Hi Jana, we want to do a robot vacuum for people with cats. Cats sit on these machines anyway, so ours carries a cat bed on top and comes with its own charging dock. Plan for 50,000 a year. It will sell at about 249 euros, so the whole set, dock included, has to cost us no more than about 75 to build.

The cat weighs 5 kg and will stand on any edge of the bed; the robot mustn't fall over. The bed needs at least 220 mm of room inside, has to lift off by hand for washing, and must not slide about while driving. With the bed on, keep the footprint within 360 mm, soft bristles not counted. With the bed off it should get under furniture with 85 mm of clearance. It should drive at 0.3 m/s with the cat aboard, get over 13 mm door sills and stop at stairs. I want 1.2 hours of cleaning per charge, at about 30 W for the whole machine, and a full battery again overnight. Use the 19 V, 0.6 A adapter we already buy, and let people charge without the dock too. It must hold at least 200 ml of dirt. Emptying it and pulling out wound-up hair should need no tools.

You know our shop: we mould plastics and assemble by hand. The toolroom builds two-part moulds with straight side pulls, but nothing with collapsing or unscrewing cores. Nobody on the line has time to adjust fits, so parts have to go together right the first time.

---

The cat is twice as heavy as the robot, so I start with it. I expect about 2.4 kg for robot, bed and dock. With 5 kg of cat that makes 7.4 kg, or 73 N on the floor at most. The cat may also stand over one wheel, which then carries about 60 N.

**A bed, and a button beside it**

The body is round, 310 mm across, so that it can turn on the spot in a corner. A laser turret for navigation is out: 20 mm on top of a 71 mm lid makes 91 mm, over the 85 allowed, and the bed would blind it. It would also eat into the 75 euros. The robot finds its way with a bumper, floor sensors and wheel encoders.

The bed is 248 mm outside with a 12 mm wall, so 224 mm inside. At 270 mm, and as far from the start button, it would hang about 16 mm over the rear, and the cat with it. Centred, it would cover the start button, which sits 118 mm from the middle. I move the bed 24 mm back and 7 mm aside, which clears the button by 9 mm. The price is a cat that sits 14 mm behind the wheel axle.

The bed is pressed from closed-cell foam. Four studs on the lid, 3.4 mm high, stand in its foot and take the sideways forces. A magnet inside each stud pulls a steel disc in the bed through 0.8 mm of plastic. Four more magnets in the deck hold the lid with no skin between, so they pull harder and the bed should come off alone.

**The cat's weight on two wheels**

Two driven wheels and three casters carry the robot. Taking the robot's own weight at the axle, the cat puts 49 × 14 / 99.5 = 7 N on the rear casters. That leaves 66 N on the drive wheels, good for traction. The rear casters stand 0.5 mm clear of the floor so that they don't steal load.

Each wheel sits on a trailing arm that can drop 22 mm. A spring strong enough for the cat would need 33 N at each wheel. The empty robot puts at most about 11 N there, so it would stand up on fully dropped arms. I use a weak spring instead. It pulls 10.3 N on a 40 mm lever against the wheel's 60 mm, which is just under 7 N at the wheel. The arm normally rests against a post under the deck, above the axle's line, and the cat's weight goes through this post. The wheel's middle stands 19.5 mm further out, so with 60 N on one wheel the arm's pivot also takes a moment of 1.2 N·m.

The wheels are 65 mm. An 80 mm wheel would climb better, but deck, lid and studs add 9.4 mm above it, and 89 mm misses the height.

If the cat steps on the bed's rear rim, the robot tips over its rear casters. Two heels under the tail, 3.5 mm off the floor, meet it after about 4.4°. At 4.5 mm they would meet it at 6°, where a standing cat has 1.2 N·m against the robot's 1.5, too little to spare. A slope of 15° ahead of them helps them over sills.

**Speed, sills and five gearboxes**

Carpet drag at a tenth of the weight is 7.3 N, or 0.12 N·m per wheel. A 6,000 rpm brushed motor through 4 × 4 × 3.67 = 58.7 to 1 gives 102 rpm free. At the 88 rpm that make 0.3 m/s it still has 0.21 N·m before gear losses, about 0.16 after them. Leaving out one stage would cut the stall torque from 1.5 to 0.4 N·m.

For a 13 mm sill, the lever from wheel axis to edge is √(32.5² − 19.5²) = 26 mm. With 33 N on the wheel that asks for 0.86 N·m, and stall leaves about 1.1 after losses. Grip is the problem: from standstill the tyre would need a friction coefficient of 26 / 19.5 = 1.33. So two skids with a 19° slope lift the nose first and carry part of the weight, and the robot needs a run-up.

Bought gearmotors for two wheels, two side brushes and the roller would take a large share of the 75 euros. I use plain brushed motors and mould the gears. One coarse cluster gear serves all five gearboxes, one fine cluster serves four, and all share a sintered bronze pinion, pressed on the motor shaft. Nylon meshes with acetal or bronze, never with itself.

The wheel's output gear runs in two 8 × 16 × 5 ball bearings. In plain bushes the reactions of 64 N, at a friction of 0.2 and 4 mm radius, would cost 0.051 N·m, over a fifth of what the motor has.

**Dirt under a bed**

A bin drawn out at the rear would share the 111 mm between roller chamber and rear wall with a 66 mm fan. Between the caster wells that leaves about 190 ml before walls and filter. So the bin lies on top, over roller and fan, with a sump between them, and holds about 250 ml. The owner lifts off bed, lid and bin in turn: three moves, no tools.

Air rises from the roller through a rubber flap into the bin, over a dam, down through foam and a pleated filter into the fan, and out through ten slots in the rear wall. The flap keeps dirt in when the fan stops. Spokes keep fingers and paws off the impeller.

The roller's guard snaps off. The roller then tilts 12° on its drive peg and comes out below.

**Power, sensing and the dock**

1.2 hours at 30 W is 36 Wh. Three 2.6 Ah cells in series hold 28 Wh; four hold 37.4, lying flat in 20 mm of height. Charged at 0.5 A they need a little over 5 hours, plus the slow end of the charge. The robot has a charging socket of its own, and two pads underneath for the dock's sprung contacts.

The bumper slides back 4 mm. Two microswitches at 45° see 4 × cos 45° = 2.8 mm of that, click at 2.07, and tell left from right. The front floor sensor looks down 35 mm ahead of the caster's contact point. Stopping from 0.3 m/s in that distance takes 1.3 m/s², or 10 N, which the wheels can give. Two more sensors watch the sides. None looks backward, so the robot should reverse only over floor it has just crossed.

**Making and assembling it**

At 50,000 a year the structure is moulded: ABS for the white shells, PC-ABS for the chassis that carries everything. Walls have draft, and openings in them lean 3.5° where the mould halves shut on each other. What remains is formed by straight side pulls, such as the charger's hole and the exhaust slots; of the mouldings, only the brush hubs are drilled, for their slanting sockets. Headed pins are cold-headed, contacts stamped, rubber and foam sheet die cut, and the roller's aluminium tube sawn.

Wheel, roller and brush units are built on the bench, lowered onto posts in the chassis and screwed down. The main board follows over the battery bay, then the looms, with slack at the wheel arms. Bumper and upper housing close the body; the housing's leads are long enough to plug in while it is held above. Battery, roller and brushes go in from below. For repair, six screws open the body and three release a wheel unit.

**Check**

- Footprint 360 mm: met, 310, as the bed stays within the body's outline. Bristles reach 39 mm further at the front corners.
- Height 85 mm without bed: met, 74.4 over the studs.
- Bed 220 mm inside: met, 224 between the walls; the flat floor is 220.
- Bed lifts off alone, stays put: magnet forces to be tested. Closed-cell foam can be washed; whether the glued-in steel discs stand it is to be tested too.
- 5 kg cat on any edge: missed diagonally behind and ahead of either wheel, worst on the right. After reversing, the rear caster's wheel points forward, and the cat pulls with 49 N × 33 mm = 1.6 N·m. The robot has 22 N × 99 mm = 2.2 against it, but the far wheel's spring takes 7 N × 192 mm = 1.3 off that and leaves 0.9. On the left it is 1.1 against 0.9. Each side needs another heel under the chassis' rim, diagonally behind the wheel; its place and height, and whether one a side is enough, have to be worked out, and it may catch on sills. Ahead of the wheel the cat's 49 N × 29 mm = 1.4 N·m meet 22 N × 83 mm less 7 N × 161 mm, which is 0.7. There the robot tips by about 4° onto the side brush's hub, which isn't made to carry a cat, so a skid beside each brush has to be worked out too. Straight back the heels hold the cat. They touch at about 4.4°, a tilt that it may dislike. If it stands, its weight is some 300 mm up and then lies 300 × sin 4.4° − 7 = 16 mm behind them, which makes 0.8 N·m. The wheel springs lift half of the robot's 22 N, so 11 N × 139 mm = 1.5 N·m hold against it. With a 270 mm bed and heels 4.5 mm up, the cat would have 2.3 and win. Deck stiffness to be tested.
- 0.3 m/s with the cat: met on paper while it lies near the middle. Over one wheel it asks for 6 N × 32.5 mm = 0.2 N·m there, so at 12 V, with the pack nearly empty, the robot slows down to about 0.29 m/s. That is a miss, which the stronger motor asked for under the sills would cure. Thick carpet to be tested.
- 13 mm sills: to be tested. The skids reach 13.2 mm, so there is no reserve, and creeping up on a slippery floor it can stick. The run-up's ½ × 7.4 × 0.3² = 0.33 J lifts robot and cat by only 5 mm, so the tyres have 16 grooves right across to hook over the sill's edge. At 4 mm wide and 1.6 mm deep they let a square edge in down to the bottom; two staggered rows of blocks would keep it out. Whether that width is enough, tests must show, and the tyres will run louder. With the cat over one wheel the edge asks for 60 N × 26 mm = 1.6 N·m there, and stall leaves about 1.1, so it can stick. A motor with more torque at the same speed, and gears that bear it, have to be worked out before release.
- Stairs: to be tested, also on dark floors.
- 1.2 hours: to be tested. At 30 W a new pack lasts 37.4 / 30 = 1.25 hours. But the fan takes 20 W of that, and on carpet the roller alone puts out 0.05 N·m × 105 rad/s = 5 W, before losses in motor and gears. Heavy carpet with a cat aboard will shorten the run, and so will an ageing pack. On carpet, which the roller's current gives away, the controller slows the fan to keep the whole machine within 37.4 / 1.2 = 31 W, which costs suction. Ageing stays open: at 30 W the pack falls short once it has lost 4% of its capacity. Either it gets bigger cells, or I have to ask whether 1.2 hours may hold for new packs only.
- Overnight charge: met, with the dock and without: 2.6 / 0.5 = 5.2 hours plus the slow end, at no more than 16.8 V × 0.5 A = 8.4 W before losses, against the adapter's 11.4. The dock has a short lead with a socket, so that one adapter serves both; if the adapter's own lead were tied into the dock's base, charging without the dock would take a second one.
- 200 ml: met, about 250.
- No tools: met for bin and roller; missed for the side brushes, which have one screw each, and for the casters, whose pins are pressed in. The hubs should snap onto their pegs and the caster axles into slots open below, tight enough to stay in when the robot is lifted. The hubs' pegs are only 3.3 mm long, so what they snap onto, how hard all this pulls off and how fingers reach the caster wheels have to be worked out.
- 75 euros: not costed. Shared gears, brushed motors and the missing turret serve it, but parts and hand assembly, dock included, must be added up before release.
- Together right the first time: not shown. Steel pins have 0.03 mm of grip in their moulded holes, and the ball bearings 0.09. How far the mouldings scatter around that has to be worked out, and tried on the first ones.

The model that follows doesn't have the further heels, the skids beside the brushes, the snap fits and the stronger wheel motors with their gears yet. I can't release it before they are in, as they alter moulds. The fan's limit is software and can follow the moulds, but must be in before the first robot is sold.

design.py (build123d, millimetres) builds the pieces and their assembly, and ends with product, the parts list, where each made piece names the folder of its shop programs. Its other words: bodies: what moves as one, the first standing still; joins: how the copies of a body hold; joints: a tree, each at 0 in the pose drawn; stops: copies that meet at the end of a range; couples: gears, screws, belts and cables; followers: pushed along until they touch; rolls: how it runs on the floor; springs: their two ends; cables: drawn only; order: each copy with the way it comes from, and how far; show: about six seconds of the product at work; along: threaded on before the wire is fixed; beside: lies by the product; bends: pressed aside as the other moves; limbs: a latch, tab or flap that bends as part of its piece; carries: the load of its use; yearly: how many are made in a year; spec: the ratings, loads, sizes and flows of such a product; drives: what moves each axis; tools: tool points with their payload. Part 1 of 4:

FILE: design.py
"""Robot vacuum with a cat bed on its lid, and its charging dock. It drives toward -y; +x is its own left."""

import math
from collections import namedtuple
from math import acos, atan2, cos, degrees, dist, hypot, pi, radians, sin, tan

from build123d import *


# ---- Mouldings and screws
DRAFT, DEEP_DRAFT = 1, 0.6
WALL, THIN = 2, 1.8
CORNER_R, ROOT_R = 1, 0.5  # inside corners between walls, and roots of ribs and bosses
SHUT_DRAFT = 3.5  # where a mould's halves shut on each other
BOSS_D, PILOT, CLEAR = 6, 2.3, 3.2  # for 2.9 thread-forming screws
SMALL_BOSS_D, SMALL_PILOT, SMALL_CLEAR = 4.6, 1.75, 2.4  # for 2.2 thread-forming screws
PIN_D, PRESS, PLAY, GLUE_GAP = 3, 0.03, 0.2, 0.06  # steel pins; grip, running play and room for glue on diameter
BOARD_T, SMALL_BOARD_T = 1.6, 1.0
SIDES = {"Left": 1, "Right": -1}

# ---- Body
BODY_R, SKIRT_Z, TOP_Z, SKIRT_WALL = 155, 19.5, 71, 2.5
DECK_Z, DECK_TOP = 66, 68
DECK_FRONT_R, TYRE_RELIEF = 140.4, 0.8
LID_R, LID_SKIRT_Z = 147, 68.4
LID_PEGS, LID_PEG_D = [(-100, -92), (-20, -98), (112, 76)], 4
LID_MAGNETS, LID_RIB_X = [(22, -58), (-22, -58), (107, 62), (-107, 62)], 92
LID_GRIP, LID_GRIP_D = (74, 58), 18  # a finger hole under the bed
FINGER_WELL, FINGER_WELL_Z, PLUG_HOLE = (50, 83.5, 47, 85), 48, 12
HEAD_ROOM = 7  # across the notch that clears a screw's head
VENT_AZIMUTH, VENT_Z, VENT_SIZE, VENT_PITCH, VENT_COUNT = 171.5, 35.5, (18, 2.6), (20, 4.2), (2, 5)  # exhaust slots in the rear wall
HOUSING_FROM = 76.5  # azimuth, from straight ahead, at which the fixed side wall begins
END_BEVEL = 26  # on the inner edge of each side wall's ends
BUTTON_AT, BUTTON_D, BUTTON_TURN = (63, -100), 19, 13
LIGHT_W, LIGHT_L = 2.2, 12

# ---- Bumper
BUMPER_TO = 73.3
NOTCH_TO, NOTCH_Z = 21, 22.3
STRIP_PADS = [(-20.8, -15, 18.5), (-14.5, -8, 17.5), (-7.6, 2.8, 16), (3.2, 9.6, 16), (10, 20.8, 17.5)]  # from, to, lower edge
STRIP_TO, STRIP_R, STRIP_Z, STRIP_TOP = 66, 144, 20, 22
FLANGE_R, FLANGE_Z, FLANGE_TOP = 144.5, 66.1, 67.6  # the flange rests on the chassis' wall, with 0.8 free under the lid
BUMPER_PIVOT, BUMPER_TAB_D, BUMPER_NECK, BUMPER_TAB_Z = (0, -124), 26, 18, 64.8
BUMPER_TRAVEL, BUMPER_TURN = 4, 1.8
BUMPER_BOSS_R, BUMPER_BOSS_TOP, BUMPER_BOSS_AZIMUTHS = 150.2, 29.5, (-59, -25, 25, 59)
BUMP_AZIMUTH, BUMP_SWITCH_Z, BUMP_STROKE = 45, 52.6, 2.85  # head-on and side hits give the same stroke; the switches click at 2.07 and bear 2.9
LEAF_T, LEAF_W, LEAF_SEAT, LEAF_Z, LEAF_BEND_R = 0.5, 10, -145.2, 58, 2.5  # long, stiff arms with little preload centre the bumper against its friction
LEAF_MIDDLE, LEAF_ARM, LEAF_PRELOAD, LEAF_ROOM = 14, [(3, 8), (-10.8, 42), (-25, 4)], 2, 64  # flat middle; bend and flat along each arm; degrees of overbend; half its notch

# ---- Bed
BED_R, BED_H, BED_WALL, BED_FOOT_R, BED_EDGE_R = 124, 86, 12, 8, 3.6
BED_FLOOR, BED_CORNER_R = 9, 2  # the small corner leaves 220 of flat floor
BED_AT, BED_TURN = (-7, 24), 16.5
ENTRY_HALF, ENTRY_DEPTH, ENTRY_SLOPE = 36, 27, 8  # half its angle, its depth, and how far its sides run in
EAR_AZIMUTH, EAR_BASE, EAR_H, EAR_TIP_R = 134, 55, 43, 13  # EAR_H to the sharp point; the second ear mirrors the first
MAGNET_D, MAGNET_H, MAGNET_CIRCLE, KEEPER_D, KEEPER_T = 15, 3, 85, 19, 0.6
STUD_D, STUD_H, STUD_SKIN = 19.2, 3.4, 0.8  # the lid's studs locate the bed, and hold its magnets under a skin

# ---- Dock
DOCK_AT, DOCK_TURN = (100, 148), -31
DOCK_R, DOCK_H = 19.5, 70.5
DOCK_HALF = 46.5  # between the middle and the centre of an end
DOCK_LOW, DOCK_HIGH, DOCK_STEP_Y, DOCK_SEAM = 6, 29, -5, 0.5
DOCK_LENS_AT, DOCK_LENS_D, DOCK_LENS_SEAT = (50, -4), 6, 69.5
LEAD_D, LEAD_Z = 3.8, 5.5
DOCK_FLOOR, PRONG_X, PRONG_Y = 2.4, (26, 46), -85
DOCK_FEET, FOOT_D, FOOT_H, FOOT_SEAT = [(50, 0), (36, -60)], 10, 1.5, 1
DOCK_TOWERS, DOCK_TOWER_TOP = [(-30, 8), (30, 8)], 60
DOCK_BOARD, DOCK_BOARD_Z, DOCK_BOARD_HOLES = (-22, 56, -15, 1), 14, [(-17.5, -7), (44, -7)]
BEAM_X, BEAM_Y, BEAM_SLIT, BAFFLE_Y, BAFFLE_TOP = 5.4, 5.6, 3, (-16.2, -2), 23  # three infrared lamps behind two baffles
CONTACT_T, CONTACT_W, CONTACT_Y, CONTACT_BEND_R = 0.5, 8, -8, 1.6  # the pads press the contacts down by 3
CONTACT_FLAT, CONTACT_HOLE, CONTACT_ARM, CONTACT_TAG = 20, -5, [(3.5, 42), (-28.5, 10), (25, 3.5)], [(90, 4)]
CONTACT_PRELOAD, LIP_Y, LIP_Z, LIP_T = 6, -78, 4.5, 1.1  # degrees of overbend; the lip that holds the contact's tongue down

# ---- Chassis
FLOOR_Z, FLOOR_TOP = 10, 12.5
FLOOR_R, STEP_R, STEP_Z, LEDGE_Z, LEDGE_TOP = 134, 139.5, 16, 22.3, 24.3
HULL_R, HULL_WALL = 147.5, 2.6
TOWERS, TOWER_TOP, TOWER_BORE, TOWER_WALL = [(110.5, -75), (50, -68), (88, 88)], 57, 7.9, 1.6
DECK_PROP, PROP_D, PROP_FINS = (-9, -19.5), 4, (10, 1.2)
GATE_ROOM = 0.7  # over the stub that a gate leaves
POST_TOP, CAP_D, CAP_SLOT = 20.5, 10, 0.8  # the posts that the modules' caps sit on
BAY, BAY_TOP, BAY_LEAD = (-38.5, 38.5, -86.4, -16), 32.6, (4, -22)
CUSHION_AT, CUSHION_SIZE, CUSHION_T = (0, -55), (40, 20), 2
BATTERY_SIZE, BATTERY_SOCKET = (75.1, 68.1, 19.7), (12, 8.5, 7)
SKID_X, SKID_W = 22.3, 2.4
SKID = [(-142.4, 23), (-142, 13.2), (-112, 3), (-102, 3), (-94, 11), (-131.5, 11), (-136.8, 16.4), (-136.8, 23)]  # side view (y, z)
HEEL = [(112, 11), (140, 3.5), (148.6, 3.5), (149, 23), (136.8, 23), (136.8, 16.4), (131.5, 11)]
DOOR_T, DOOR_LAP, DOOR_SCREWS = 1.5, 1.2, [(-44.2, -52), (44.2, -52)]
PAD_X, PAD_Y, PAD_Z, PAD_W, PAD_T, PAD_BEND_R = 36, -109.5, 6.5, 14, 0.5, 0.8
PAD_FLAT, PAD_FLANGE, PAD_TAG, PAD_SEAT, PAD_SCREW = 12.4, [(90, 7.1), (-90, 7.5)], [(90, 10)], 15.7, 12.3  # the screw's head stays under the side brush's gearcase
ROCKER_AT, ROCKER_Z, ROCKER_WELL = (-78, 66), 15.5, (25, 19)

# ---- Boards
MAIN_AT, MAIN_Z, MAIN_SIZE = (0, -60), 41.5, (84, 66)
MAIN_HOLES = [(x, y) for x in (-27, 27) for y in (-19, 19)]
# Sockets of the main board: place, turn and number of pins.
SOCKETS = {"battery": (8.3, 28, 0, 3), "switch": (-17.5, 28, 0, 2), "jack": (-29, 28.5, 0, 2), "fan": (-5, 28.5, 0, 4), "roller": (22, 29, 0, 2),
           "button": (15, -28.5, 0, 4), "front": (0, -28.5, 0, 6), "pads": (-14, -28.5, 0, 2),
           **{f"{name.lower()} {what}": (s * x, y, turn, pins) for name, s in SIDES.items()
              for what, x, y, turn, pins in (("brush", 28, -28.5, 0, 2), ("wheel", 37.5, 18, s * 90, 5), ("drop", 37.5, 5, 90, 2), ("bump", 37.5, -5, 90, 2), ("cliff", 37.5, -16, -s * 90, 4))}}
FRONT_SOCKET, CLIFF_SOCKET, JACK_SOCKET, BUTTON_SOCKET, ENCODER_SOCKET = (16, -2.6), (-2, 4.2), (10, -4), (0, 7.6), (13.6, 0)
POWER_SOCKETS, POWER_SOCKET_H = ("battery", "switch"), 11
DOCK_SOCKETS, SOCKET_H = {"lead": (26, -4.5), "contacts": (14, -4.5)}, 6
SENSOR_Z, SENSOR_R = 25.5, 135
LENS_Z, FLOOR_SENSOR_SIZE, FRONT_SENSOR, CLIFF_SENSOR = 13, (10.2, 5.8, 7), (0, 0.8), (0, -1.4)  # the floor sensors reach down from their boards; their range is 15
FRONT_BOARD, FRONT_HOLES, RECEIVER_AT, RECEIVER_SLOT = (-30, 30, -5, 12), [(-25, 8), (25, 8)], (14.5, 2.8), (14, 20)
CLIFF_AZIMUTH, CLIFF_SIZE, CLIFF_SCREW, CLIFF_PEG = 69, (28, 13), (10, 2), (-10.5, 2)
JACK_AZIMUTH, JACK_R, JACK_Z, JACK_SIZE, JACK_HOLES, JACK_AXIS = -125, 133, 28, (28, 22), [(-10, 6), (10, 6)], 6.5
BUTTON_BOARD_Z, BUTTON_BOARD_SIZE, BUTTON_BOARD_HOLES, BUTTON_LED = 56.4, (14, 36), [(0, -14.5), (0, 14.5)], (2, -4.8)
BUTTON_BOARD_TURN = -15
ENCODER_D, ENCODER_TAB, ENCODER_GAP = 24, 17, 1.8

# ---- Gearing
Gear = namedtuple("Gear", "module teeth shift")
PINION, FINE_WHEEL, COARSE_PINION = Gear(0.6, 12, 0.3), Gear(0.6, 48, 0), Gear(0.8, 12, 0.3)
AXLE_GEAR, BRUSH_GEAR, IDLER, ROLLER_GEAR = Gear(0.8, 44, 0), Gear(0.8, 30, 0), Gear(0.8, 34, 0), Gear(0.8, 22, 0)
THINNING = 0.06  # off each tooth, for backlash
FINE_FACE, COARSE_FACE, GEAR_GAP, FIRST_LEVEL = 4, 7, 0.5, 2.6
LEVEL = [FIRST_LEVEL + k * (FINE_FACE + GEAR_GAP) for k in range(3)]  # of each mesh, from the motor's face
STUB_D, STUB_FLATS = 8, 6
BEARING_D, BEARING_W, BEARING_RACE, BEARING_GRIP = 16, 5, 10.6, 3  # 688; its seat has no draft over the length that grips
BEARING_FIT, PIN_FLOOR, PIN_FIT = 0.09, 0.5, 0.08
INNER_BEARING_Z, OUTER_BEARING_Z, AXLE_END = 1.5, 19.8, 34
BEARING_RELIEF = INNER_BEARING_Z - 0.3
AXLE_START = BEARING_RELIEF + GATE_ROOM  # the axle gear is gated on this end
CASE_ROOM, MOTOR_END_R, SPACER_D = 1, 14, 5.4
# Each mesh from the output to the motor: the driven gear, its driver, and the direction in which the driver lies.
WHEEL_TRAIN = [(AXLE_GEAR, COARSE_PINION, 175), (FINE_WHEEL, PINION, 175), (FINE_WHEEL, PINION, 175)]
BRUSH_TRAIN = [(BRUSH_GEAR, COARSE_PINION, 0), (FINE_WHEEL, PINION, 0), (FINE_WHEEL, PINION, 0)]
ROLLER_TRAIN = [(ROLLER_GEAR, IDLER, 56), (IDLER, COARSE_PINION, 156), (FINE_WHEEL, PINION, 165)]
WHEEL_EARS = [(22.9, 8.3, 200), (-30, 24.5, 270), (-68.8, -12.3, 29)]  # screw, and the direction to the case's wall
BRUSH_EARS = [(20, 21, 270), (20, -21, 90), (70.6, 0, 180)]
ROLLER_EARS, ROLLER_EAR_T = [(32.8, 16.8, 175), (12.9, 41, 244), (-30.4, 13.8, 38)], 10
LONG_SPLIT, LONG_DEPTH, SHORT_SPLIT, SHORT_DEPTH = 11.5, 21.2, 5, 16.7  # three-level and two-level gearcases
MOTOR_D, LONG_CAN, SHORT_CAN, MOTOR_BOSS_D, MOTOR_BOSS_H = 24.4, 30.8, 18.4, 6.4, 1.6  # 370 and 310 cans
MOTOR_SHAFT_D, MOTOR_SHAFT_L, MOTOR_SCREW_X, MOTOR_TAB_Y, MOTOR_TAB_L = 2, 7.2, 8.5, 9.5, 3.8
PINION_BORE, MOTOR_SCREW_L, MOTOR_TAP = MOTOR_SHAFT_D - 0.02, 5, 3.6

# ---- Wheels and suspension
WHEEL_D, WHEEL_W, RIM_D, WHEEL_FROM, TREADS, GROOVE_W = 65, 18, 55, 22, 16, 4
RIDGE, TYRE_GRIP, KEYS, KEY_W, KEY_R = 0.2, 0.3, 6, 5, 28.7  # on its rim the tyre grows by 0.25 a side
AXLE_Y, AXLE_Z, ARM_X = 10, WHEEL_D / 2, 89
PIVOT, PIVOT_D, PIVOT_L, DROP = (-60, -13), 4, 29.5, 21  # from the axle: along y, up
EYE, EYE_R, EYE_T = (-62.5, 27), 4.5, 3.5
STOP_PEG, STOP_PEG_D = (-45.5, 16.3), 6
TRIP_PEG, TRIP_PEG_D, TRIP_PEG_END = (-72, 25.3), 4, 24.5
CARRIER_X, CARRIER_Y, CARRIER_WALL = (87.6, 111.6, 131), (-65, -24.5, 46), 2.5
CARRIER_CAPS = [(118, -31), (96, 52.5), (115, 52.5)]
DROP_SWITCH_X, DROP_SWITCH_Z, DROP_PRESS = 118, 55.3, 10  # its lever is pressed so far when the wheel hangs
SPRING_D, SPRING_WIRE, SPRING_COILS, SPRING_FREE = 6.5, 0.8, 80, 75  # free length inside the hooks; 6.8 N at the wheel, which the empty robot holds down
SPRING_TENSION, EYE_HOLE = 3.5, 3  # newtons wound into the closed coils; the hole that the front hook hangs in
CASTER_Y, CASTER_TRAIL, CASTER_D, CASTER_W, CASTER_WELL_D = -108.5, 9, 20, 14, 39
FORK_D, FORK_Z, FORK_T, CASTER_ROOF, CASTER_TOP, STEM_D, STEM_L, THRUST_D = 37.4, 21.5, 2.4, 26, 41, 4, 22, 6
CHEEK = [(-15.4, 10.6), (1.5, 3), (12, 3), (15.4, 8), (15.4, FORK_Z), (-15.4, FORK_Z)]  # side view (y, z): its nose lifts the wheel onto an edge
AXLE_PIN_L, AXLE_PIN_HEAD = 20, 10.2  # length, and its head from the wheel's middle
REAR_CASTER, REAR_LIFT = (61.5, 100.5), 0.5  # the rear pair stands clear of the floor, so that the drive wheels carry the cat

# ---- Brushes and air path
BRUSH_AT, BRUSH_CASE_TURN, BRUSH_Z, BRUSH_REACH, BRUSH_TURN = (88, -84), 26.5, 39.7, 72, 50  # the bristles reach 5 past the body's side
BRUSH_HUB_Z, BRUSH_HUB_TOP, BRUSH_SEAT, BRUSH_ARM, TUFT_D = 3.6, 9.8, 6.5, 19, 3
TUFT_Z, TUFT_HOLE, TUFT_DEEP, TUFT_DIP, TUFT_SPREAD = 6, 3.1, 6, 12, 90  # the sockets' mouths, drill and depth; degrees downward, and between the two tufts
ROLLER_Y, ROLLER_Z, ROLLER_R, ROLLER_X, ROLLER_TWIST = 10, 20, 19.8, (-76, 65), 60
TUBE_D, TUBE_WALL, SLEEVE_WALL, SLEEVE_GRIP = 20, 1, 1.6, 0.6
DOVETAIL_FOOT, DOVETAIL_NECK, DOVETAIL_H = 3.2, 1.4, 2.2
PLUG_L, PLUG_FLANGE, PLUG_GRIP, PLUG_HUB, PLUG_SOCKET, CROSS_PIN_Z = 18, 3, 0.09, 14, 5.2, 16.3
ROLLER_FACE, PEG_LAND, PEG_NOSE, PEG_PLAY, ROLLER_TILT = 64, 2.5, 1.8, 0.45, 12  # the roller tilts on its peg to come out below
SQUEEGEE_L, SQUEEGEE_H, SQUEEGEE_T, SQUEEGEE_RIB_Z = 140, 8, 1, 4.5
CHAMBER_R, CAP_HALF, CAP_X, ROLLER_BOX_X = 21.5, 7, (-82.3, -77.3), 68
ROLLER_CAPS = [(-52, -17.6), (-70, 37.6), (66.5, 50.2), (66.5, -28.2)]
LATCHES, LATCH_W, LATCH_T, LATCH_Z, BARB = [(-66, -17.3, -1), (50, -17.3, -1), (-40, 37.3, 1), (40, 37.3, 1)], 8, 1.4, 21, 0.6
SEAL_Z, SEAL_T, SEAL_GAP, INLET_SEAL_W, FAN_SEAL_W = 43.5, 3, 2, 4.2, 4.5
INLET, FAN_INLET_D, OUTLET_AT, OUTLET_D = (-42, 42, 14, 29), 28, (0, 107), 36
FLAP, FLAP_T, FLAP_LIFT, FLAP_PEGS, FLAP_PEG_D = (-45, 45, 10.1, 31.5), 0.5, 60, [(x, 12.3) for x in (-36, 0, 36)], 1.9
BIN, BIN_SUMP, BIN_TOP, BIN_CORNER = (-62, 62, 7, 130), (-61, 61, 40, 76), 66, 10  # 250 ml of dirt, up to the filter's dam
LEDGE_Y, LEDGE_SIZE = 58, (5, 18)
CATCH_Y, CATCH_W, CATCH_T, CATCH_Z, CATCH_SLOT = 76, 8, 1.3, 56, 2.7  # each of the bin lid's two catches holds about 9 N
SUMP_Z, BIN_STEP_Y, BIN_MAGNETS = 14.4, 52, [(30, 58), (-30, 58)]
FILTER, CLEAN_ROOM, FILTER_H, PREFILTER_T, PREFILTER_LAP = (-38, 38, 84, 127), 5, 8, 3, 0.4  # CLEAN_ROOM: the height under the filter
FAN_AT, FAN_D, FAN_Z, FAN_H, FAN_EAR_R = (0, 110.5), 66, LEDGE_TOP, 17.5, 39  # it lies on two posts and the chassis' ledge
NOZZLE, NOZZLE_H = (12.2, 31, 0, 36.5), 15.1

# ---- Lever microswitch 20 x 10
SWITCH_HX = -8.6  # lever's hinge along x
SWITCH_HY = 7.6  # lever's hinge above the mounting holes
SWITCH_REACH = 16  # lever's length from its hinge
SWITCH_LIFT = 12.5  # lever's slope at rest
SWITCH_WIDE = 3.6  # lever width
SWITCH_ROLLER = 0  # roller diameter, 0 for a plain lever
SWITCH_RISE = 0  # roller's axis above the lever
SWITCH_L = 19.8  # case length
SWITCH_H = 10.2  # case height
SWITCH_T = 6.4  # case thickness
SWITCH_BELOW = 2.9  # mounting holes above the case's foot
SWITCH_PITCH = 9.5  # between the mounting holes
SWITCH_HOLE = 2.35  # mounting hole
SWITCH_PX = -2.5  # plunger from the middle, along x
SWITCH_PD = 2  # plunger diameter
SWITCH_TX = [-8, 0.8, 8]  # terminals along x
SWITCH_TERM_W = 3.2  # terminal width
SWITCH_TERM_L = 6.4  # terminal length
SWITCH_TERM_T = 0.5  # terminal thickness
SWITCH_EYE = 1.6  # hole in the terminal, 0 for none
LEVER_HINGE, LEVER_RANGE = (SWITCH_HX, SWITCH_HY), 10.5

# ---- Tactile switch 6 x 6
TACT_W = 6  # body, both ways
TACT_H = 5  # height of the button's top over the board
TACT_HB = 3.5  # height of the body over the board
TACT_BUTTON = 3.5  # button diameter
TACT_RIM = 5  # height of the button's round part; below H if a square head for a cap stands on it
TACT_SQ = 0.0  # side of the square head, 0 if none
TACT_PX = 8  # terminals apart along x, middle of hole or pad
TACT_PY = 4.5  # terminals apart along y
TACT_LEG = 0.7  # terminal width
TACT_PIN = 0  # terminal length below the board's top, 0 for surface mount
TACT_SPAN = 9  # width over the terminals
TACT_TRAVEL = 0.25

# ---- Rocker switch 21 x 15
ROCKER_L = 21  # rim length, in front of the panel
ROCKER_W = 15  # rim width
ROCKER_RIM = 2  # rim thickness
ROCKER_CUT_L = 19.2  # cut-out length
ROCKER_CUT_W = 13  # cut-out width
ROCKER_PANEL_MIN = 0.8  # thinnest panel
ROCKER_PANEL_MAX = 2.5  # thickest panel
ROCKER_DEPTH = 12.5  # body depth behind the panel's front, without the tabs
ROCKER_TILT = 10  # tilt of the rocker to either side
ROCKER_TAB_W = 4.8  # width of the push-on tabs
ROCKER_TAB_L = 7.5  # length of the tabs
ROCKER_TABS = [[0, 0], [7, 0]]  # tabs' places, x and y


# ==== Places and outlines

def lean(height, draft=DRAFT):
    return height * tan(radians(draft))


def polar(r, angle, origin=(0, 0)):
    return origin[0] + r * cos(radians(angle)), origin[1] + r * sin(radians(angle))


def around(r, azimuth):
    return polar(r, azimuth - 90)


def facing(r, azimuth, z=0):
    """A frame on the rim whose -y points outward."""
    return Rot(0, 0, azimuth) * Pos(0, -r, z)


def both(points):
    return [(s * x, y) for s in SIDES.values() for x, y in points]


def spot(frame, x=0, y=0, z=0):
    return tuple((frame * Pos(x, y, z)).position)


def plan(frame, points):
    return [spot(frame, *p[:2])[:2] for p in points]


def grown(box, by):
    return box[0] - by, box[1] + by, box[2] - by, box[3] + by


def shape(points, r=0):
    """A polygon with rounded corners."""
    face = Face(Wire.make_polygon(points))
    face = face if face.normal_at().Z > 0 else Face(Wire.make_polygon(points[::-1]))
    return [face.fillet_2d(r, face.vertices()) if r else face]


def rect(x0, x1, y0, y1, r=0):
    return shape([(x0, y0), (x1, y0), (x1, y1), (x0, y1)], r)


def rects(points, w, h, r=0):
    return [f for x, y in points for f in rect(x - w / 2, x + w / 2, y - h / 2, y + h / 2, r)]


def discs(points, d):
    return [Face(Wire.make_circle(d / 2, Plane((x, y, 0)))) for x, y in points]


def placed(frames, faces):
    return [f.moved(frame) for frame in frames for f in faces]


def belt(circles, grow=0):
    """The outline that a belt takes round circles (x, y, r), given anticlockwise."""
    circles = [((x, y), r + grow) for x, y, r in circles]
    pairs = list(zip(circles, circles[1:] + circles[:1]))
    normals = [degrees(atan2(b[1] - a[1], b[0] - a[0]) - acos((ra - rb) / dist(a, b))) for (a, ra), (b, rb) in pairs]
    edges = []
    for ((a, ra), (b, rb)), start, end in zip(pairs, normals, normals[1:] + normals[:1]):
        edges.append(Edge.make_line(polar(ra, start, a), polar(rb, start, b)))
        edges.append(Edge.make_three_point_arc(polar(rb, start, b), polar(rb, start + (end - start) % 360 / 2, b), polar(rb, end, b)))
    return [Face(Wire(edges))]


def slots(points, d, play):
    """Round holes, drawn out by so much play along x."""
    return [f for x, y in points for f in belt([(x + s * play / 2, y, d / 2) for s in (-1, 1)])] if play else discs(points, d)


def flatted(d, flats):
    with BuildSketch() as outline:
        Circle(d / 2)
        Rectangle(flats, d, mode=Mode.INTERSECT)
    return list(outline.faces())


def prism(faces, z0, z1, draft=DRAFT, mode=Mode.ADD):
    """Extrudes outlines from z0 to z1; they narrow by the draft on the way."""
    faces = [f.moved(Pos(0, 0, z0)) for f in faces]
    faces = [f if f.normal_at().Z * (z1 - z0) > 0 else -f for f in faces]
    return extrude(faces, abs(z1 - z0), taper=draft, mode=mode)


def pocket(faces, z0, z1, draft=DRAFT):
    return prism(faces, z0, z1, draft, Mode.SUBTRACT)


def holes(points, d, z0, z1):
    return pocket(discs(points, d), z0, z1, 0)


def pilots(points, d, mouth, floor):
    """Drafted holes, d across at their mouth."""
    return pocket(discs(points, d), mouth, floor, DEEP_DRAFT)


def bosses(points, d, foot, top, draft=DRAFT, mode=Mode.ADD):
    """Drafted bosses, d across at their top."""
    return prism(discs(points, d + 2 * lean(abs(top - foot), draft)), foot, top, draft, mode)


def bushes(points, d, mouth, end):
    """Drafted running bores, d across at their narrow end."""
    return bosses(points, d, mouth, end, DEEP_DRAFT, Mode.SUBTRACT)


def blend(z, r=CORNER_R):
    """Rounds the inside corner that the last feature left at the height z."""
    return fillet(edges(Select.LAST).filter_by_position(Axis.Z, z - 0.01, z + 0.01), r)


def rooted(faces, foot, top, r=CORNER_R, draft=DRAFT):
    """Drafted bosses with a rounded root, on a sole that sinks into the floor; they may run into other walls."""
    with BuildPart() as boss:
        prism([Face(f.outer_wire().offset_2d(r + 0.1)) for f in faces], foot, foot - math.copysign(0.2, top - foot), 0)
        prism(faces, foot, top, draft)
        blend(foot, r)
    return boss.part


def post(points, d, foot, top, draft=DRAFT):
    """Round bosses with such a root, d across at their top."""
    return rooted(discs(points, d + 2 * lean(abs(top - foot), draft)), foot, top, ROOT_R, draft)


def eased(faces, corners, r=CORNER_R):
    """Outlines joined into one, and rounded at these corners."""
    with BuildSketch() as outline:
        add(faces)
        fillet([outline.vertices().sort_by_distance((*at, 0))[0] for at in corners], r)
    return list(outline.faces())


def turned(profile, start=None, end=None, mode=Mode.ADD):
    """Revolves a section (r, z) about z, all round or between two azimuths."""
    section = Plane.XZ * (profile[0] if isinstance(profile[0], Face) else shape(profile)[0])
    if start is None:
        return revolve(section.moved(Rot(0, 0, 90)), Axis.Z, mode=mode)
    return revolve(section.moved(Rot(0, 0, start - 90)), Axis.Z, end - start, mode=mode)


def along_x(faces, x0, x1, mode=Mode.ADD):
    """Extrudes outlines (y, z) along x."""
    return extrude([Plane.YZ.offset(x0) * f for f in faces], x1 - x0, dir=(1, 0, 0), mode=mode)


def rod(frame, d, length, mode=Mode.ADD):
    """A cylinder along a frame's z."""
    return extrude(placed([frame], discs([(0, 0)], d)), length, mode=mode)


def hand(side):
    """Turns the piece that is being built into its right-hand twin."""
    if side < 0:
        mirror(about=Plane.YZ, mode=Mode.REPLACE)


# ==== Gear trains

def tip_r(gear):
    return gear.module * (gear.teeth / 2 + 1 + gear.shift)


def teeth(gear):
    """Involute outline, 20 degrees, with a tooth on +x."""
    pitch, angle = gear.module * gear.teeth / 2, radians(20)
    base, tip = pitch * cos(angle), tip_r(gear)
    root = tip - 2.25 * gear.module
    thick = gear.module * (pi / 2 + 2 * gear.shift * tan(angle)) - THINNING
    half = lambda r: degrees(thick / 2 / pitch + tan(angle) - angle - tan(acos(min(base / r, 1))) + acos(min(base / r, 1)))
    low = max(base, root)
    radii, step, edges = (low, (low + tip) / 2, tip), 360 / gear.teeth, []
    for k in range(gear.teeth):
        rise, fall = [polar(r, k * step - half(r)) for r in radii], [polar(r, k * step + half(r)) for r in radii[::-1]]
        gap = [polar(r, k * step + a) for r, a in ((low, half(low)), (root, half(low)), (root, step - half(low)), (low, step - half(low)))]
        edges += [Edge.make_three_point_arc(*rise), Edge.make_line(rise[-1], fall[0]), Edge.make_three_point_arc(*fall)]
        edges += [Edge.make_line(a, b) for a, b in zip(gap, gap[1:]) if dist(a, b) > 0.001]
    return [Face(Wire(edges))]


def shafts(train, side=1, start=0):
    """Centre and phase of each shaft from the output to the motor, with the teeth in mesh."""
    out = [(0, 0, start)]
    for driven, driver, way in train:
        *at, phase = out[-1]
        reach = driven.module * ((driven.teeth + driver.teeth) / 2 + driven.shift + driver.shift)
        out.append((*polar(reach, side * way, at), side * way + 180 + 180 / driver.teeth - (phase - side * way) * driven.teeth / driver.teeth))
    return out


def case_circle(train, k):
    return *shafts(train)[k][:2], tip_r(train[k][0]) + CASE_ROOM + THIN if k < len(train) else MOTOR_END_R


# rim: the circles that the wall runs round; pins: the faces between which each gear turns on its pin
Gearbox = namedtuple("Gearbox", "train rim ears split depth pins pin_length")
LONG_PINS = [(LEVEL[1] - 0.2, LEVEL[2] + COARSE_FACE + 0.5), (LEVEL[0] - 0.2, LEVEL[2])]
SHORT_PINS = [(LEVEL[1] - 0.2, LEVEL[1] + COARSE_FACE + 0.2), (LEVEL[0] - 0.2, LEVEL[1] + COARSE_FACE + 0.5)]
WHEEL_BOX = Gearbox(WHEEL_TRAIN, [*(case_circle(WHEEL_TRAIN, k) for k in (0, 2, 3)), (*PIVOT, 4.4)], WHEEL_EARS, LONG_SPLIT, LONG_DEPTH, LONG_PINS, 20)
BRUSH_BOX = Gearbox(BRUSH_TRAIN, [case_circle(BRUSH_TRAIN, k) for k in (0, 1, 2, 3, 2, 1)], BRUSH_EARS, LONG_SPLIT, LONG_DEPTH, LONG_PINS, 20)
ROLLER_BOX = Gearbox(ROLLER_TRAIN, [case_circle(ROLLER_TRAIN, k) for k in range(4)], ROLLER_EARS, SHORT_SPLIT, SHORT_DEPTH, SHORT_PINS, 16)


def motor_seat(box, side=1):
    return Location((*shafts(box.train, side)[-1][:2], 0), side * (box.train[-1][2] - 90))


def pin_spots(box, side=1):
    return [p[:2] for p in shafts(box.train, side)[1:-1]]


def pin_foot(box):
    """The gear pins are shut in: under a floor in the cover, and on one in the case or on the plate behind it."""
    return round(box.depth - PIN_FLOOR - 0.2 - box.pin_length, 2)


def ear_spots(box, side=1):
    return [(u, side * w) for u, w, _ in box.ears]


# ==== Frames of the modules

def arm_frame(side):
    """On the wheel's axis in the motor's face; z points outboard, x backward."""
    return Location(Plane((side * ARM_X, AXLE_Y, AXLE_Z), x_dir=(0, 1, 0), z_dir=(side, 0, 0)))


def brush_frame(side):
    """On the brush's axis in the motor's face; z points down, x to the motor."""
    return Location(Plane((side * BRUSH_AT[0], BRUSH_AT[1], BRUSH_Z), x_dir=(*polar(1, 270 - side * (90 - BRUSH_CASE_TURN)), 0), z_dir=(0, 0, -1)))


def roller_frame(x):
    return Location(Plane((x, ROLLER_Y, ROLLER_Z), x_dir=(0, 1, 0), z_dir=(1, 0, 0)))


def lever_tip(pressed=0):
    x, y = polar(SWITCH_REACH, SWITCH_LIFT - pressed, LEVER_HINGE)
    return x, y + 0.15


def switch_frame(frame, flipped):
    """A microswitch lies on either of its broad sides."""
    return frame * Pos(0, 0, SWITCH_T) * Rot(0, 180, 0) if flipped else frame


def bump_switch_frame(side):
    tip = lever_tip()
    return switch_frame(facing(FLANGE_R - 0.03 - tip[1], side * BUMP_AZIMUTH, BUMP_SWITCH_Z) * Pos(-side * tip[0], 0) * Rot(0, 0, 180), side > 0)


def arm_point(point, drop=0):
    """Where a point of the arm lies (y, z) once the wheel has dropped by that angle."""
    u, w = polar(dist(point, PIVOT), degrees(atan2(point[1] - PIVOT[1], point[0] - PIVOT[0])) - drop, PIVOT)
    return AXLE_Y + u, AXLE_Z + w


DROP_SWITCH_Y = arm_point(TRIP_PEG, DROP)[0] + TRIP_PEG_D / 2 + lever_tip(DROP_PRESS)[1]


def drop_switch_frame(side):
    return switch_frame(Location((side * DROP_SWITCH_X, DROP_SWITCH_Y, DROP_SWITCH_Z), 180), side < 0)


SWITCH_HOLES = [(-SWITCH_PITCH / 2, 0), (SWITCH_PITCH / 2, 0)]
BUMPER_BOSSES = [around(BUMPER_BOSS_R, a) for a in BUMPER_BOSS_AZIMUTHS]
PADS = both([(PAD_X, PAD_Y)])
FAN_EARS = [polar(FAN_EAR_R, a, FAN_AT) for a in (-45, -135)]
CASTERS = [(0, CASTER_Y, 0), *((*p, REAR_LIFT) for p in both([REAR_CASTER]))]
BED_FRAME, DOCK_FRAME = Location((*BED_AT, TOP_Z), BED_TURN), Location((*DOCK_AT, FOOT_H - FOOT_SEAT), DOCK_TURN)
MAGNETS = [polar(MAGNET_CIRCLE, 45 + 90 * k) for k in range(4)]
MAIN_FRAME, FRONT_FRAME, JACK_FRAME = Pos(*MAIN_AT, MAIN_Z), facing(SENSOR_R, 0, SENSOR_Z), facing(JACK_R, JACK_AZIMUTH, JACK_Z)
CLIFF_FRAMES = [facing(SENSOR_R, s * CLIFF_AZIMUTH, SENSOR_Z) for s in SIDES.values()]
BUTTON_BOARD_FRAME = Location((*BUTTON_AT, BUTTON_BOARD_Z), BUTTON_BOARD_TURN)
JACK_MOUTH = JACK_FRAME * Pos(0, 0, BOARD_T + JACK_AXIS) * Rot(90, 0, 0)
LEAF_FRAME = Pos(0, LEAF_SEAT, LEAF_Z) * Rot(90, 0, 0)
VENT_FRAME = Location(facing(BODY_R - SKIRT_WALL, VENT_AZIMUTH, VENT_Z).position, (0, 0, JACK_AZIMUTH - 90)) * Rot(90, 0, 0)  # the slots run square to the charger's hole
FAN_TOP = FAN_Z + FAN_H
BIN_STEP_Z, BIN_REAR_Z = SEAL_Z + SEAL_GAP, FAN_TOP + SEAL_GAP
FILTER_Z = BIN_REAR_Z + THIN + CLEAN_ROOM
BRUSH_POST_TOP = BRUSH_Z - LONG_SPLIT - WALL
SPRING_X = ARM_X + SPRING_D / 2 - 0.5
SPRING_Y = AXLE_Y + EYE[0] + EYE_HOLE / 2, CARRIER_Y[2] + CARRIER_WALL - lean(AXLE_Z + EYE[1] - FLOOR_TOP, DEEP_DRAFT)  # the hooks bear in the arm's eye and behind the carrier's tooth


# ==== Outside

def wall_parting(z):
    """Radius at which the mould's halves meet: they run slantwise through the side wall, up to its corner with the deck."""
    return BODY_R - SKIRT_WALL - lean(DECK_Z - SKIRT_Z) + lean(DECK_Z - z, SHUT_DRAFT)


def side_wall():
    """Section of the white side wall with its rim."""
    top, inner = BODY_R - lean(TOP_Z - SKIRT_Z), BODY_R - SKIRT_WALL
    with BuildSketch() as section:
        add(shape([(inner, SKIRT_Z), (BODY_R, SKIRT_Z), (top, TOP_Z), (top - SKIRT_WALL + 0.1, TOP_Z), (top - SKIRT_WALL, DECK_TOP), (wall_parting(DECK_Z), DECK_Z)]))
        fillet(section.vertices().group_by(Axis.Y)[-1], 0.7)
    return list(section.faces())


def wall_ends(azimuth, way):
    """Trims both ends of a side wall, with draft; way is the sense in which the wall runs on from there."""
    for s in SIDES.values():
        wedge = shape([(0, SKIRT_Z - 1), (s * way * lean(TOP_Z - SKIRT_Z + 2), TOP_Z + 1), (-s * way * 2, TOP_Z + 1), (-s * way * 2, SKIRT_Z - 1)])[0]
        extrude((Plane.XZ * wedge).moved(facing(BODY_R - 5, s * azimuth)), 6, both=True, mode=Mode.SUBTRACT)
        # inside the parting line the end is bevelled, which gives it draft toward the core
        bevel = shape([(s * way * lean(y, END_BEVEL), y) for y in (-1, 3)] + [(-s * way, 3), (-s * way, -1)])
        foot, head = (facing(wall_parting(z), s * azimuth, z) * Pos(s * way * lean(z - SKIRT_Z + 1), 0) for z in (SKIRT_Z - 1, DECK_Z))
        ridge = head.position - foot.position
        extrude(placed([foot], bevel), ridge.length, dir=ridge.normalized(), mode=Mode.SUBTRACT)


def finger_wells(grow=0):
    x0, x1, y0, y1 = grown(FINGER_WELL, grow)
    return rect(x0, x1, y0, y1, 6 + grow) + rect(-x1, -x0, y0, y1, 6 + grow)


def well_notch(mode=Mode.SUBTRACT):
    """Open downward in the wall of the bin's well, it passes over the head of the roller case's top screw."""
    u, w, _ = ROLLER_EARS[1]
    foot, top = FINGER_WELL_Z - WALL, ROLLER_Z + w + HEAD_ROOM / 2
    outline = rect(*grown((BIN[1], ROLLER_BOX_X - WALL, ROLLER_Y + u - HEAD_ROOM / 2, ROLLER_Y + u + HEAD_ROOM / 2), lean(top - foot, SHUT_DRAFT)))
    prism(outline, foot, top, SHUT_DRAFT, mode)


def vent_slots(length):
    """They slant through the rear wall, and throw the air aside, well above the floor."""
    vents = rects([tuple(p.position)[:2] for p in GridLocations(*VENT_PITCH, *VENT_COUNT).local_locations], *VENT_SIZE, 1)
    with BuildPart() as comb:
        extrude(placed([VENT_FRAME * Pos(0, 0, -VENT_PITCH[0])], vents), VENT_PITCH[0] + length)
        holes([(0, 0)], 2 * (BODY_R - 2 * SKIRT_WALL), SKIRT_Z, DECK_Z)
    return comb.part


def make_upper_housing():
    rear = HOUSING_FROM - 0.3, 360.3 - HOUSING_FROM
    stop = [(s * (ARM_X + LONG_SPLIT), AXLE_Y) for s in SIDES.values()]
    stop_z = AXLE_Z + WHEEL_BOX.rim[0][2] + 0.02
    small = plan(BUTTON_BOARD_FRAME, BUTTON_BOARD_HOLES), [p for s in SIDES.values() for p in plan(bump_switch_frame(s), SWITCH_HOLES)]
    vents, well = vent_slots(20), grown(BIN, 0.6 + WALL)
    with BuildPart() as housing:
        turned(eased(side_wall() + rect(DECK_FRONT_R - 1, BODY_R - SKIRT_WALL, DECK_Z, DECK_TOP), [(wall_parting(DECK_Z), DECK_Z)], ROOT_R), *rear)
        wall_ends(HOUSING_FROM, 1)
        prism(discs([(0, 0)], 2 * DECK_FRONT_R), DECK_Z, DECK_TOP, 0)
        # the bin's well, with a finger well on each side
        prism(eased(rect(*well, BIN_CORNER + 0.6 + WALL) + finger_wells(WALL), both([(well[1], y) for y in grown(FINGER_WELL, WALL)[2:]])), DECK_Z, FINGER_WELL_Z - WALL)
        blend(DECK_Z)
        pocket(finger_wells(), DECK_TOP, FINGER_WELL_Z)
        blend(FINGER_WELL_Z)
        pocket(rect(*grown(BIN, 0.6), BIN_CORNER + 0.6), DECK_TOP, BIN_STEP_Z)
        well_notch()
        # keyhole for the bumper's tab
        pocket(belt([(*BUMPER_PIVOT, BUMPER_TAB_D / 2), (0, BUMPER_PIVOT[1] + BUMPER_TRAVEL, BUMPER_TAB_D / 2)], 0.05), DECK_Z, DECK_TOP, 0)
        pocket(rect(-BUMPER_NECK / 2 - 0.7, BUMPER_NECK / 2 + 0.7, -BODY_R, BUMPER_PIVOT[1]), DECK_Z, DECK_TOP, 0)
        # lobes that stop the bumper before its switches bottom
        for s in SIDES.values():
            turned(rect(DECK_FRONT_R - 1, FLANGE_R - BUMP_STROKE, DECK_Z, DECK_TOP), *sorted((s * BUMP_AZIMUTH, s * (BUMP_AZIMUTH + 3))))
        # seats of the magnets that hold the lid
        bosses(LID_MAGNETS, MAGNET_D + 2 * WALL, DECK_Z, DECK_Z - 1)
        holes(LID_MAGNETS, MAGNET_D + 0.2, TOP_Z - WALL - MAGNET_H, DECK_TOP)
        # upper stops of the wheel arms, which take the cat's weight
        bosses(stop, 7, DECK_Z, stop_z)
        blend(DECK_Z, ROOT_R)
        pilots(stop, 3.4, stop_z, DECK_Z)
        # room over the tyres, and over the gate on the chassis' prop
        holes([DECK_PROP], PROP_D + 1, DECK_Z, DECK_Z + GATE_ROOM)
        pocket(rects(both([(ARM_X + WHEEL_FROM + WHEEL_W / 2, AXLE_Y)]), WHEEL_W + 2, 26, 3), DECK_Z, DECK_Z + TYRE_RELIEF, 0)
        # the exhaust's slots, and a tongue that shuts the chassis' notch over the fan's nozzle
        add(vents, mode=Mode.SUBTRACT)
        prism(placed([facing(HULL_R - HULL_WALL / 2, VENT_AZIMUTH)], rects([(0, 0)], NOZZLE[1] - NOZZLE[0] - 0.4, WALL)), DECK_Z, FAN_Z + NOZZLE_H + 0.3, DEEP_DRAFT)
        # ribs that keep the wheel-drop switches on their pins
        prism(rects(both([(DROP_SWITCH_X, DROP_SWITCH_Y - 3)]), 12, 1.4), DECK_Z, DROP_SWITCH_Z + SWITCH_T + 0.2)
        # screw bosses
        bosses(both(TOWERS), BOSS_D, DECK_Z, TOWER_TOP)
        blend(DECK_Z, ROOT_R)
        pilots(both(TOWERS), PILOT, TOWER_TOP, DECK_Z)
        for points, z in zip(small, (BUTTON_BOARD_Z + BOARD_T, BUMP_SWITCH_Z + SWITCH_T)):
            bosses(points, SMALL_BOSS_D, DECK_Z, z)
            pilots(points, SMALL_PILOT, z, DECK_Z + 0.3)
        holes([BUTTON_AT], BUTTON_D, DECK_Z, DECK_TOP)
        holes(LID_PEGS, LID_PEG_D + 0.2, DECK_Z, DECK_TOP)
        rod(JACK_MOUTH, PLUG_HOLE, 30, Mode.SUBTRACT)  # for the charger's plug
    return housing.part


def make_bumper():
    inner = BODY_R - SKIRT_WALL
    with BuildPart() as bumper:
        turned(side_wall(), -BUMPER_TO - 0.3, BUMPER_TO + 0.3)
        turned(rect(FLANGE_R, inner, FLANGE_Z, FLANGE_TOP), -BUMPER_TO - 0.3, BUMPER_TO + 0.3)
        wall_ends(BUMPER_TO, -1)
        turned(rect(inner - 1, BODY_R + 1, SKIRT_Z - 1, NOTCH_Z), -NOTCH_TO, NOTCH_TO, Mode.SUBTRACT)
        # the tab that it swings and slides on; the flange is as thick as the tab where they join
        turned(rect(FLANGE_R, inner, BUMPER_TAB_Z, FLANGE_TOP), -NOTCH_TO, NOTCH_TO)
        fillet(bumper.edges().sort_by_distance((0, -inner, BUMPER_TAB_Z))[0], ROOT_R)
        prism(discs([BUMPER_PIVOT], BUMPER_TAB_D) + rect(-BUMPER_NECK / 2, BUMPER_NECK / 2, -FLANGE_R - 1, BUMPER_PIVOT[1]), BUMPER_TAB_Z, FLANGE_TOP, 0)
        # ribs that work the bump switches
        tee = shape([(-3.6, -0.1), (3.6, -0.1), (3.6, -1.7), (0.8, -1.7), (0.8, -8.2), (-0.8, -8.2), (-0.8, -1.7), (-3.6, -1.7)])
        prism(placed([facing(FLANGE_R, s * BUMP_AZIMUTH) for s in SIDES.values()], tee), FLANGE_Z, BUMP_SWITCH_Z + 0.5, DEEP_DRAFT)
        # bosses for the strip
        prism(discs(BUMPER_BOSSES, SMALL_BOSS_D + 1), BUMPER_BOSS_TOP, STRIP_TOP)
        pilots(BUMPER_BOSSES, SMALL_PILOT, STRIP_TOP, BUMPER_BOSS_TOP - 1.5)
    return bumper.part


def make_bumper_strip():
    """Dark, but clear to infrared: the dock receivers look through it. It hooks under the chassis' ledge."""
    face = BODY_R - 0.5
    with BuildPart() as strip:
        turned(rect(STRIP_R, BODY_R - SKIRT_WALL - 0.2, STRIP_Z, STRIP_TOP), -STRIP_TO, STRIP_TO)
        turned(rect(STRIP_R + 1, face - 0.6, STRIP_Z, STRIP_TOP), STRIP_PADS[0][0], STRIP_PADS[-1][1])
        for start, end, low in STRIP_PADS:
            turned([(face, STRIP_TOP), (face - 0.1, low + 1.2), (face - 1, low), (face - 2.3, low), (face - 2.5, STRIP_TOP)], start, end)
        holes(BUMPER_BOSSES, SMALL_CLEAR, STRIP_Z, STRIP_TOP)
        pocket(rects(both([(SKID_X, SKID[0][0])]), SKID_W + 3, 2 * BUMPER_TRAVEL + 1.6, 1), STRIP_Z, STRIP_TOP, 0)  # room for the skids
    return strip.part

def make_lid():
    under = TOP_Z - WALL
    with BuildSketch() as section:
        add(shape([(0, under), (LID_R - WALL, under), (LID_R - WALL + 0.1, LID_SKIRT_Z), (LID_R, LID_SKIRT_Z), (LID_R - 0.1, TOP_Z), (0, TOP_Z)]))
        fillet(section.vertices().group_by(Axis.Y)[-1].sort_by(Axis.X)[-1], 1)
    with BuildPart() as lid:
        turned(list(section.faces()))
        # ribs that pass the bed's load to the deck, and locating pegs; the ring is open over the bumper's tab
        turned(rect(DECK_FRONT_R - 3, DECK_FRONT_R - 1.8, DECK_TOP, under), 6, 354)
        prism(rects([(0, 0)], 1.2, 208) + rects(both([(LID_RIB_X, 0)]), 1.2, 168), under, DECK_TOP, 0)
        prism(discs(LID_PEGS, LID_PEG_D), under, DECK_Z - 2.5)
        holes(LID_PEGS, 1.8, DECK_Z - 2.5, under)
        holes([BUTTON_AT], BUTTON_D + 0.4, DECK_TOP, TOP_Z)
        holes([LID_GRIP], LID_GRIP_D, under, TOP_Z)
        # studs for the bed; their magnets go in from below, and pull against the skin
        prism(discs(plan(BED_FRAME, MAGNETS), STUD_D), TOP_Z, TOP_Z + STUD_H, 3)
        bushes(plan(BED_FRAME, MAGNETS), MAGNET_D + 0.2, under, TOP_Z + STUD_H - STUD_SKIN)
        holes(LID_MAGNETS, KEEPER_D + 0.3, under, under + KEEPER_T)  # for the steel discs over the deck's magnets
    return lid.part


TACT_TOP = BUTTON_BOARD_Z + BOARD_T + TACT_H
LIGHT_LEG, LIGHT_FOOT = (0, -4.6), TOP_Z - 4


def make_button():
    r, under, flange = BUTTON_D / 2 - 0.2, TOP_Z - WALL, DECK_Z - 0.3  # the flange only traps it: it never presses the switch
    with BuildPart() as button:
        turned([(0, under), (r - 1.5, under), (r - 1.4, DECK_Z - 1.4), (r + 1.6, DECK_Z - 1.4), (r + 1.6, flange), (r, flange), (r - 0.1, TOP_Z), (0, TOP_Z)])
        fillet(button.edges().group_by(Axis.Z)[-1], 0.4)
        bosses([(0, 0)], 5.6, under, TACT_TOP - 1)
        holes([(0, 0)], TACT_BUTTON - PRESS, TACT_TOP - 1, TACT_TOP)
        holes([(0, 0)], 2.2, TACT_TOP, under - 0.6)
        pocket(rects([(0, 0)], LIGHT_W, LIGHT_L), TOP_Z, TOP_Z - 1, 0)
        holes([LIGHT_LEG], 2 + GLUE_GAP, under, TOP_Z)
    return button.part


def make_button_light():
    with BuildPart() as guide:
        prism(rects([(0, 0)], LIGHT_W - 0.1, LIGHT_L - 0.1), TOP_Z - 1, TOP_Z, 0)
        prism(discs([LIGHT_LEG], 2), TOP_Z - 1, LIGHT_FOOT, 0)  # takes the lamp's light
    return guide.part


def make_bed():
    slope = lambda z: lean(z - BED_FOOT_R)
    high = BED_H + EAR_H
    with BuildSketch() as section:
        add(shape([(0, 0), (BED_R - slope(0), 0), (BED_R - slope(high), high), (BED_R - BED_WALL + slope(high), high), (BED_R - BED_WALL, BED_FLOOR), (0, BED_FLOOR)]))
        fillet([v for v in section.vertices() if v.X > 1 and v.Y < 1], BED_FOOT_R)
        fillet([v for v in section.vertices() if v.X > 1 and abs(v.Y - BED_FLOOR) < 0.01], BED_CORNER_R)
    with BuildSketch() as ear:
        add(shape([(-EAR_BASE, BED_H - 5), (EAR_BASE, BED_H - 5), (EAR_BASE, BED_H), (EAR_BASE / 2, BED_H), (0, high), (-EAR_BASE / 2, BED_H), (-EAR_BASE, BED_H)]))
        fillet([v for v in ear.vertices() if abs(v.X) < EAR_BASE - 1], EAR_TIP_R)
    with BuildSketch() as entry:
        add(shape([(-90, BED_H - ENTRY_DEPTH), (-ENTRY_SLOPE, BED_H - ENTRY_DEPTH), (0, BED_H), (20, BED_H), (20, high), (-90, high)]))
        fillet([v for v in entry.vertices() if abs(v.X) < 0.1], 8)
        fillet([v for v in entry.vertices() if abs(v.X + ENTRY_SLOPE) < 0.1], 18)
    with BuildPart() as skyline:
        prism(discs([(0, 0)], 2 * BED_R + 60), -1, BED_H, 0)
        for s in SIDES.values():
            extrude((Plane.XZ * ear.face()).moved(facing(BED_R - 10, s * EAR_AZIMUTH)), 20, both=True)
            side = entry.face() if s > 0 else entry.face().mirror(Plane.YZ)
            extrude((Plane.XZ * side).moved(facing(BED_R - 18, s * ENTRY_HALF)), 28, both=True, mode=Mode.SUBTRACT)
    with BuildPart() as bed:
        turned(list(section.faces()))
        add(skyline.part, mode=Mode.INTERSECT)
        walls = [f for f in bed.faces().filter_by(GeomType.CONE)]
        fillet([e for f in walls for e in f.edges() if e.bounding_box().min.Z > BED_H - ENTRY_DEPTH - 1], BED_EDGE_R)
        bosses(MAGNETS, KEEPER_D + 0.3, 0, STUD_H + KEEPER_T, 3, Mode.SUBTRACT)  # sockets for the lid's studs, each with a steel disc in its floor
    return bed.part


def towers(points, floor, top):
    """Hollow posts whose screws go in from below."""
    prism(discs(points, TOWER_BORE + 2 * TOWER_WALL), floor, top)
    pocket(discs(points, TOWER_BORE), floor, top - WALL)
    holes(points, CLEAR, top - WALL, top)


def dock_outline(grow=0):
    return belt([(-DOCK_HALF, 0, DOCK_R), (DOCK_HALF, 0, DOCK_R)], grow)


def dock_step(gap=0):
    """All that lies under the seam between the dock's base and shell (y, z)."""
    far = DOCK_R + 30
    return shape([(-far, -5), (far, -5), (far, DOCK_HIGH + gap), (DOCK_STEP_Y + 0.5 - gap, DOCK_HIGH + gap), (DOCK_STEP_Y - 0.5 - gap, DOCK_LOW + gap), (-far, DOCK_LOW + gap)], 3)


DOCK_CONTACTS = both([(PAD_X, CONTACT_Y)])
TONGUE_SLOTS = both([(PAD_X, LIP_Y + 5)]), CONTACT_W + 1, 13
LEAD_FRAME = Pos(DOCK_HALF + DOCK_R - 6, 0, LEAD_Z) * Rot(0, 90, 0)


def make_dock_base():
    with BuildPart() as base:
        prism(dock_outline(), 0, DOCK_HIGH + 1)
        along_x(dock_step(), -DOCK_HALF - 30, DOCK_HALF + 30, Mode.INTERSECT)
        pocket(dock_outline(-WALL - 0.2), DOCK_HIGH, DOCK_FLOOR, DEEP_DRAFT)
        blend(DOCK_FLOOR, ROOT_R)
        # prongs that reach under the robot on both sides of its caster, and the inside
        prism([f for s in SIDES.values() for f in rect(s * PRONG_X[0], s * PRONG_X[1], PRONG_Y, 8 - DOCK_R, 5)], 0, DOCK_FLOOR, 3)
        prism(rects(both([(PAD_X, LIP_Y - 1.1)]), 6, 4.6), DOCK_FLOOR, LIP_Z + LIP_T)
        pocket(rects(*TONGUE_SLOTS), 0, LIP_Z)
        holes(both(DOCK_FEET), FOOT_D + 0.3, 0, FOOT_SEAT)
        # two opaque baffles: the middle lamp shines through the slit between them, and each outer lamp only to its own side
        slit, (front, back) = BEAM_SLIT / 2, BAFFLE_Y
        baffle = [(slit, back), (slit, front), (BEAM_X, front), (BEAM_X, front + THIN), (slit + THIN, front + THIN), (slit + THIN, back)]
        prism([f for s in SIDES.values() for f in shape([(s * x, y) for x, y in baffle])], DOCK_FLOOR, BAFFLE_TOP, DEEP_DRAFT)
        prism(rects([(x + s * (CONTACT_W / 2 + 0.9), y + CONTACT_HOLE) for x, y in DOCK_CONTACTS for s in (-1, 1)], 1.4, 4), DOCK_FLOOR, DOCK_LOW + 1.2)
        towers(DOCK_TOWERS, 0, DOCK_TOWER_TOP)
        for points, z in ((DOCK_CONTACTS, DOCK_LOW), (DOCK_BOARD_HOLES, DOCK_BOARD_Z)):
            bosses(points, SMALL_BOSS_D, DOCK_FLOOR, z)
            pilots(points, SMALL_PILOT, z, max(z - 8, 1.2))
        rod(LEAD_FRAME, LEAD_D - PRESS, 10, Mode.SUBTRACT)
    return base.part


def make_dock_shell():
    """Black, but clear to infrared: the beams pass through its front."""
    roof = DOCK_H - WALL
    with BuildPart() as shell:
        prism(dock_outline(), 0, DOCK_H)
        fillet(shell.edges().group_by(Axis.Z)[-1], 0.8)
        pocket(dock_outline(-WALL), 0, roof)
        blend(roof, ROOT_R)
        along_x(dock_step(DOCK_SEAM), -DOCK_HALF - 30, DOCK_HALF + 30, Mode.SUBTRACT)
        bosses(DOCK_TOWERS, BOSS_D, roof, DOCK_TOWER_TOP)
        pilots(DOCK_TOWERS, PILOT, DOCK_TOWER_TOP, roof)
        bosses([DOCK_LENS_AT], 7.6, roof, DOCK_LENS_SEAT - 4.5)
        holes([DOCK_LENS_AT], 4 + GLUE_GAP, DOCK_LENS_SEAT - 4.5, DOCK_H)
        holes([DOCK_LENS_AT], DOCK_LENS_D + 0.2, DOCK_LENS_SEAT, DOCK_H)
    return shell.part


DOCK_LENS_FOOT = DOCK_BOARD_Z + BOARD_T + 3


def make_dock_lens():
    """A light guide from the dock's lamp to its top."""
    r, seat = DOCK_LENS_D / 2, DOCK_LENS_SEAT
    with BuildPart() as lens:
        turned([(0, DOCK_LENS_FOOT), (1.45, DOCK_LENS_FOOT), (2, seat - 4.5), (2, seat), (r, seat), (r, DOCK_H + 0.2), (r - 0.8, DOCK_H + 0.2), (r - 1, DOCK_H + 0.05), (1.2, DOCK_H + 0.6), (0, DOCK_H + 0.6)])
    return lens.part


def make_dock_lead():
    """A short lead with a moulded socket for the 19 V adapter's plug; z runs outward."""
    r = LEAD_D / 2
    with BuildPart() as lead:
        turned([(0, 0), (r, 0), (r, 28), (3.5, 34), (5.5, 35), (5.5, 63.5), (5, 64), (2.8, 64), (2.8, 54), (1, 54), (1, 63), (0, 63)])
    return lead.part


def make_lead_tie():
    """Drawn tight round the lead inside the wall, it takes a pull off the wires"""
    with BuildPart() as tie:
        prism(discs([(0, 0)], LEAD_D + 2) + rect(-LEAD_D / 2 - 4, -LEAD_D / 2 - 0.2, -2, 2, 0.5), 0.2, 2.7, 0)
        holes([(0, 0)], LEAD_D - PRESS, 0, 3)
    return tie.part


# ==== Chassis, all

CHASSIS_INSIDE = [(FLOOR_R - 1, FLOOR_TOP), (STEP_R - 2.1, STEP_Z + 0.9), (STEP_R - 1.95, LEDGE_TOP), (HULL_R - HULL_WALL, LEDGE_TOP)]
CHASSIS_OUTSIDE = [(FLOOR_R, FLOOR_Z), (STEP_R - 0.15, STEP_Z), (STEP_R, LEDGE_Z)]
MODULE_POSTS = both(CARRIER_CAPS) + ROLLER_CAPS
BRUSH_POSTS = [p for s in SIDES.values() for p in plan(brush_frame(s), BRUSH_EARS)]
BRUSH_STEP_POSTS = [p for p in BRUSH_POSTS if hypot(*p) > FLOOR_R]  # these stand in the step, and their pilots end above its slope
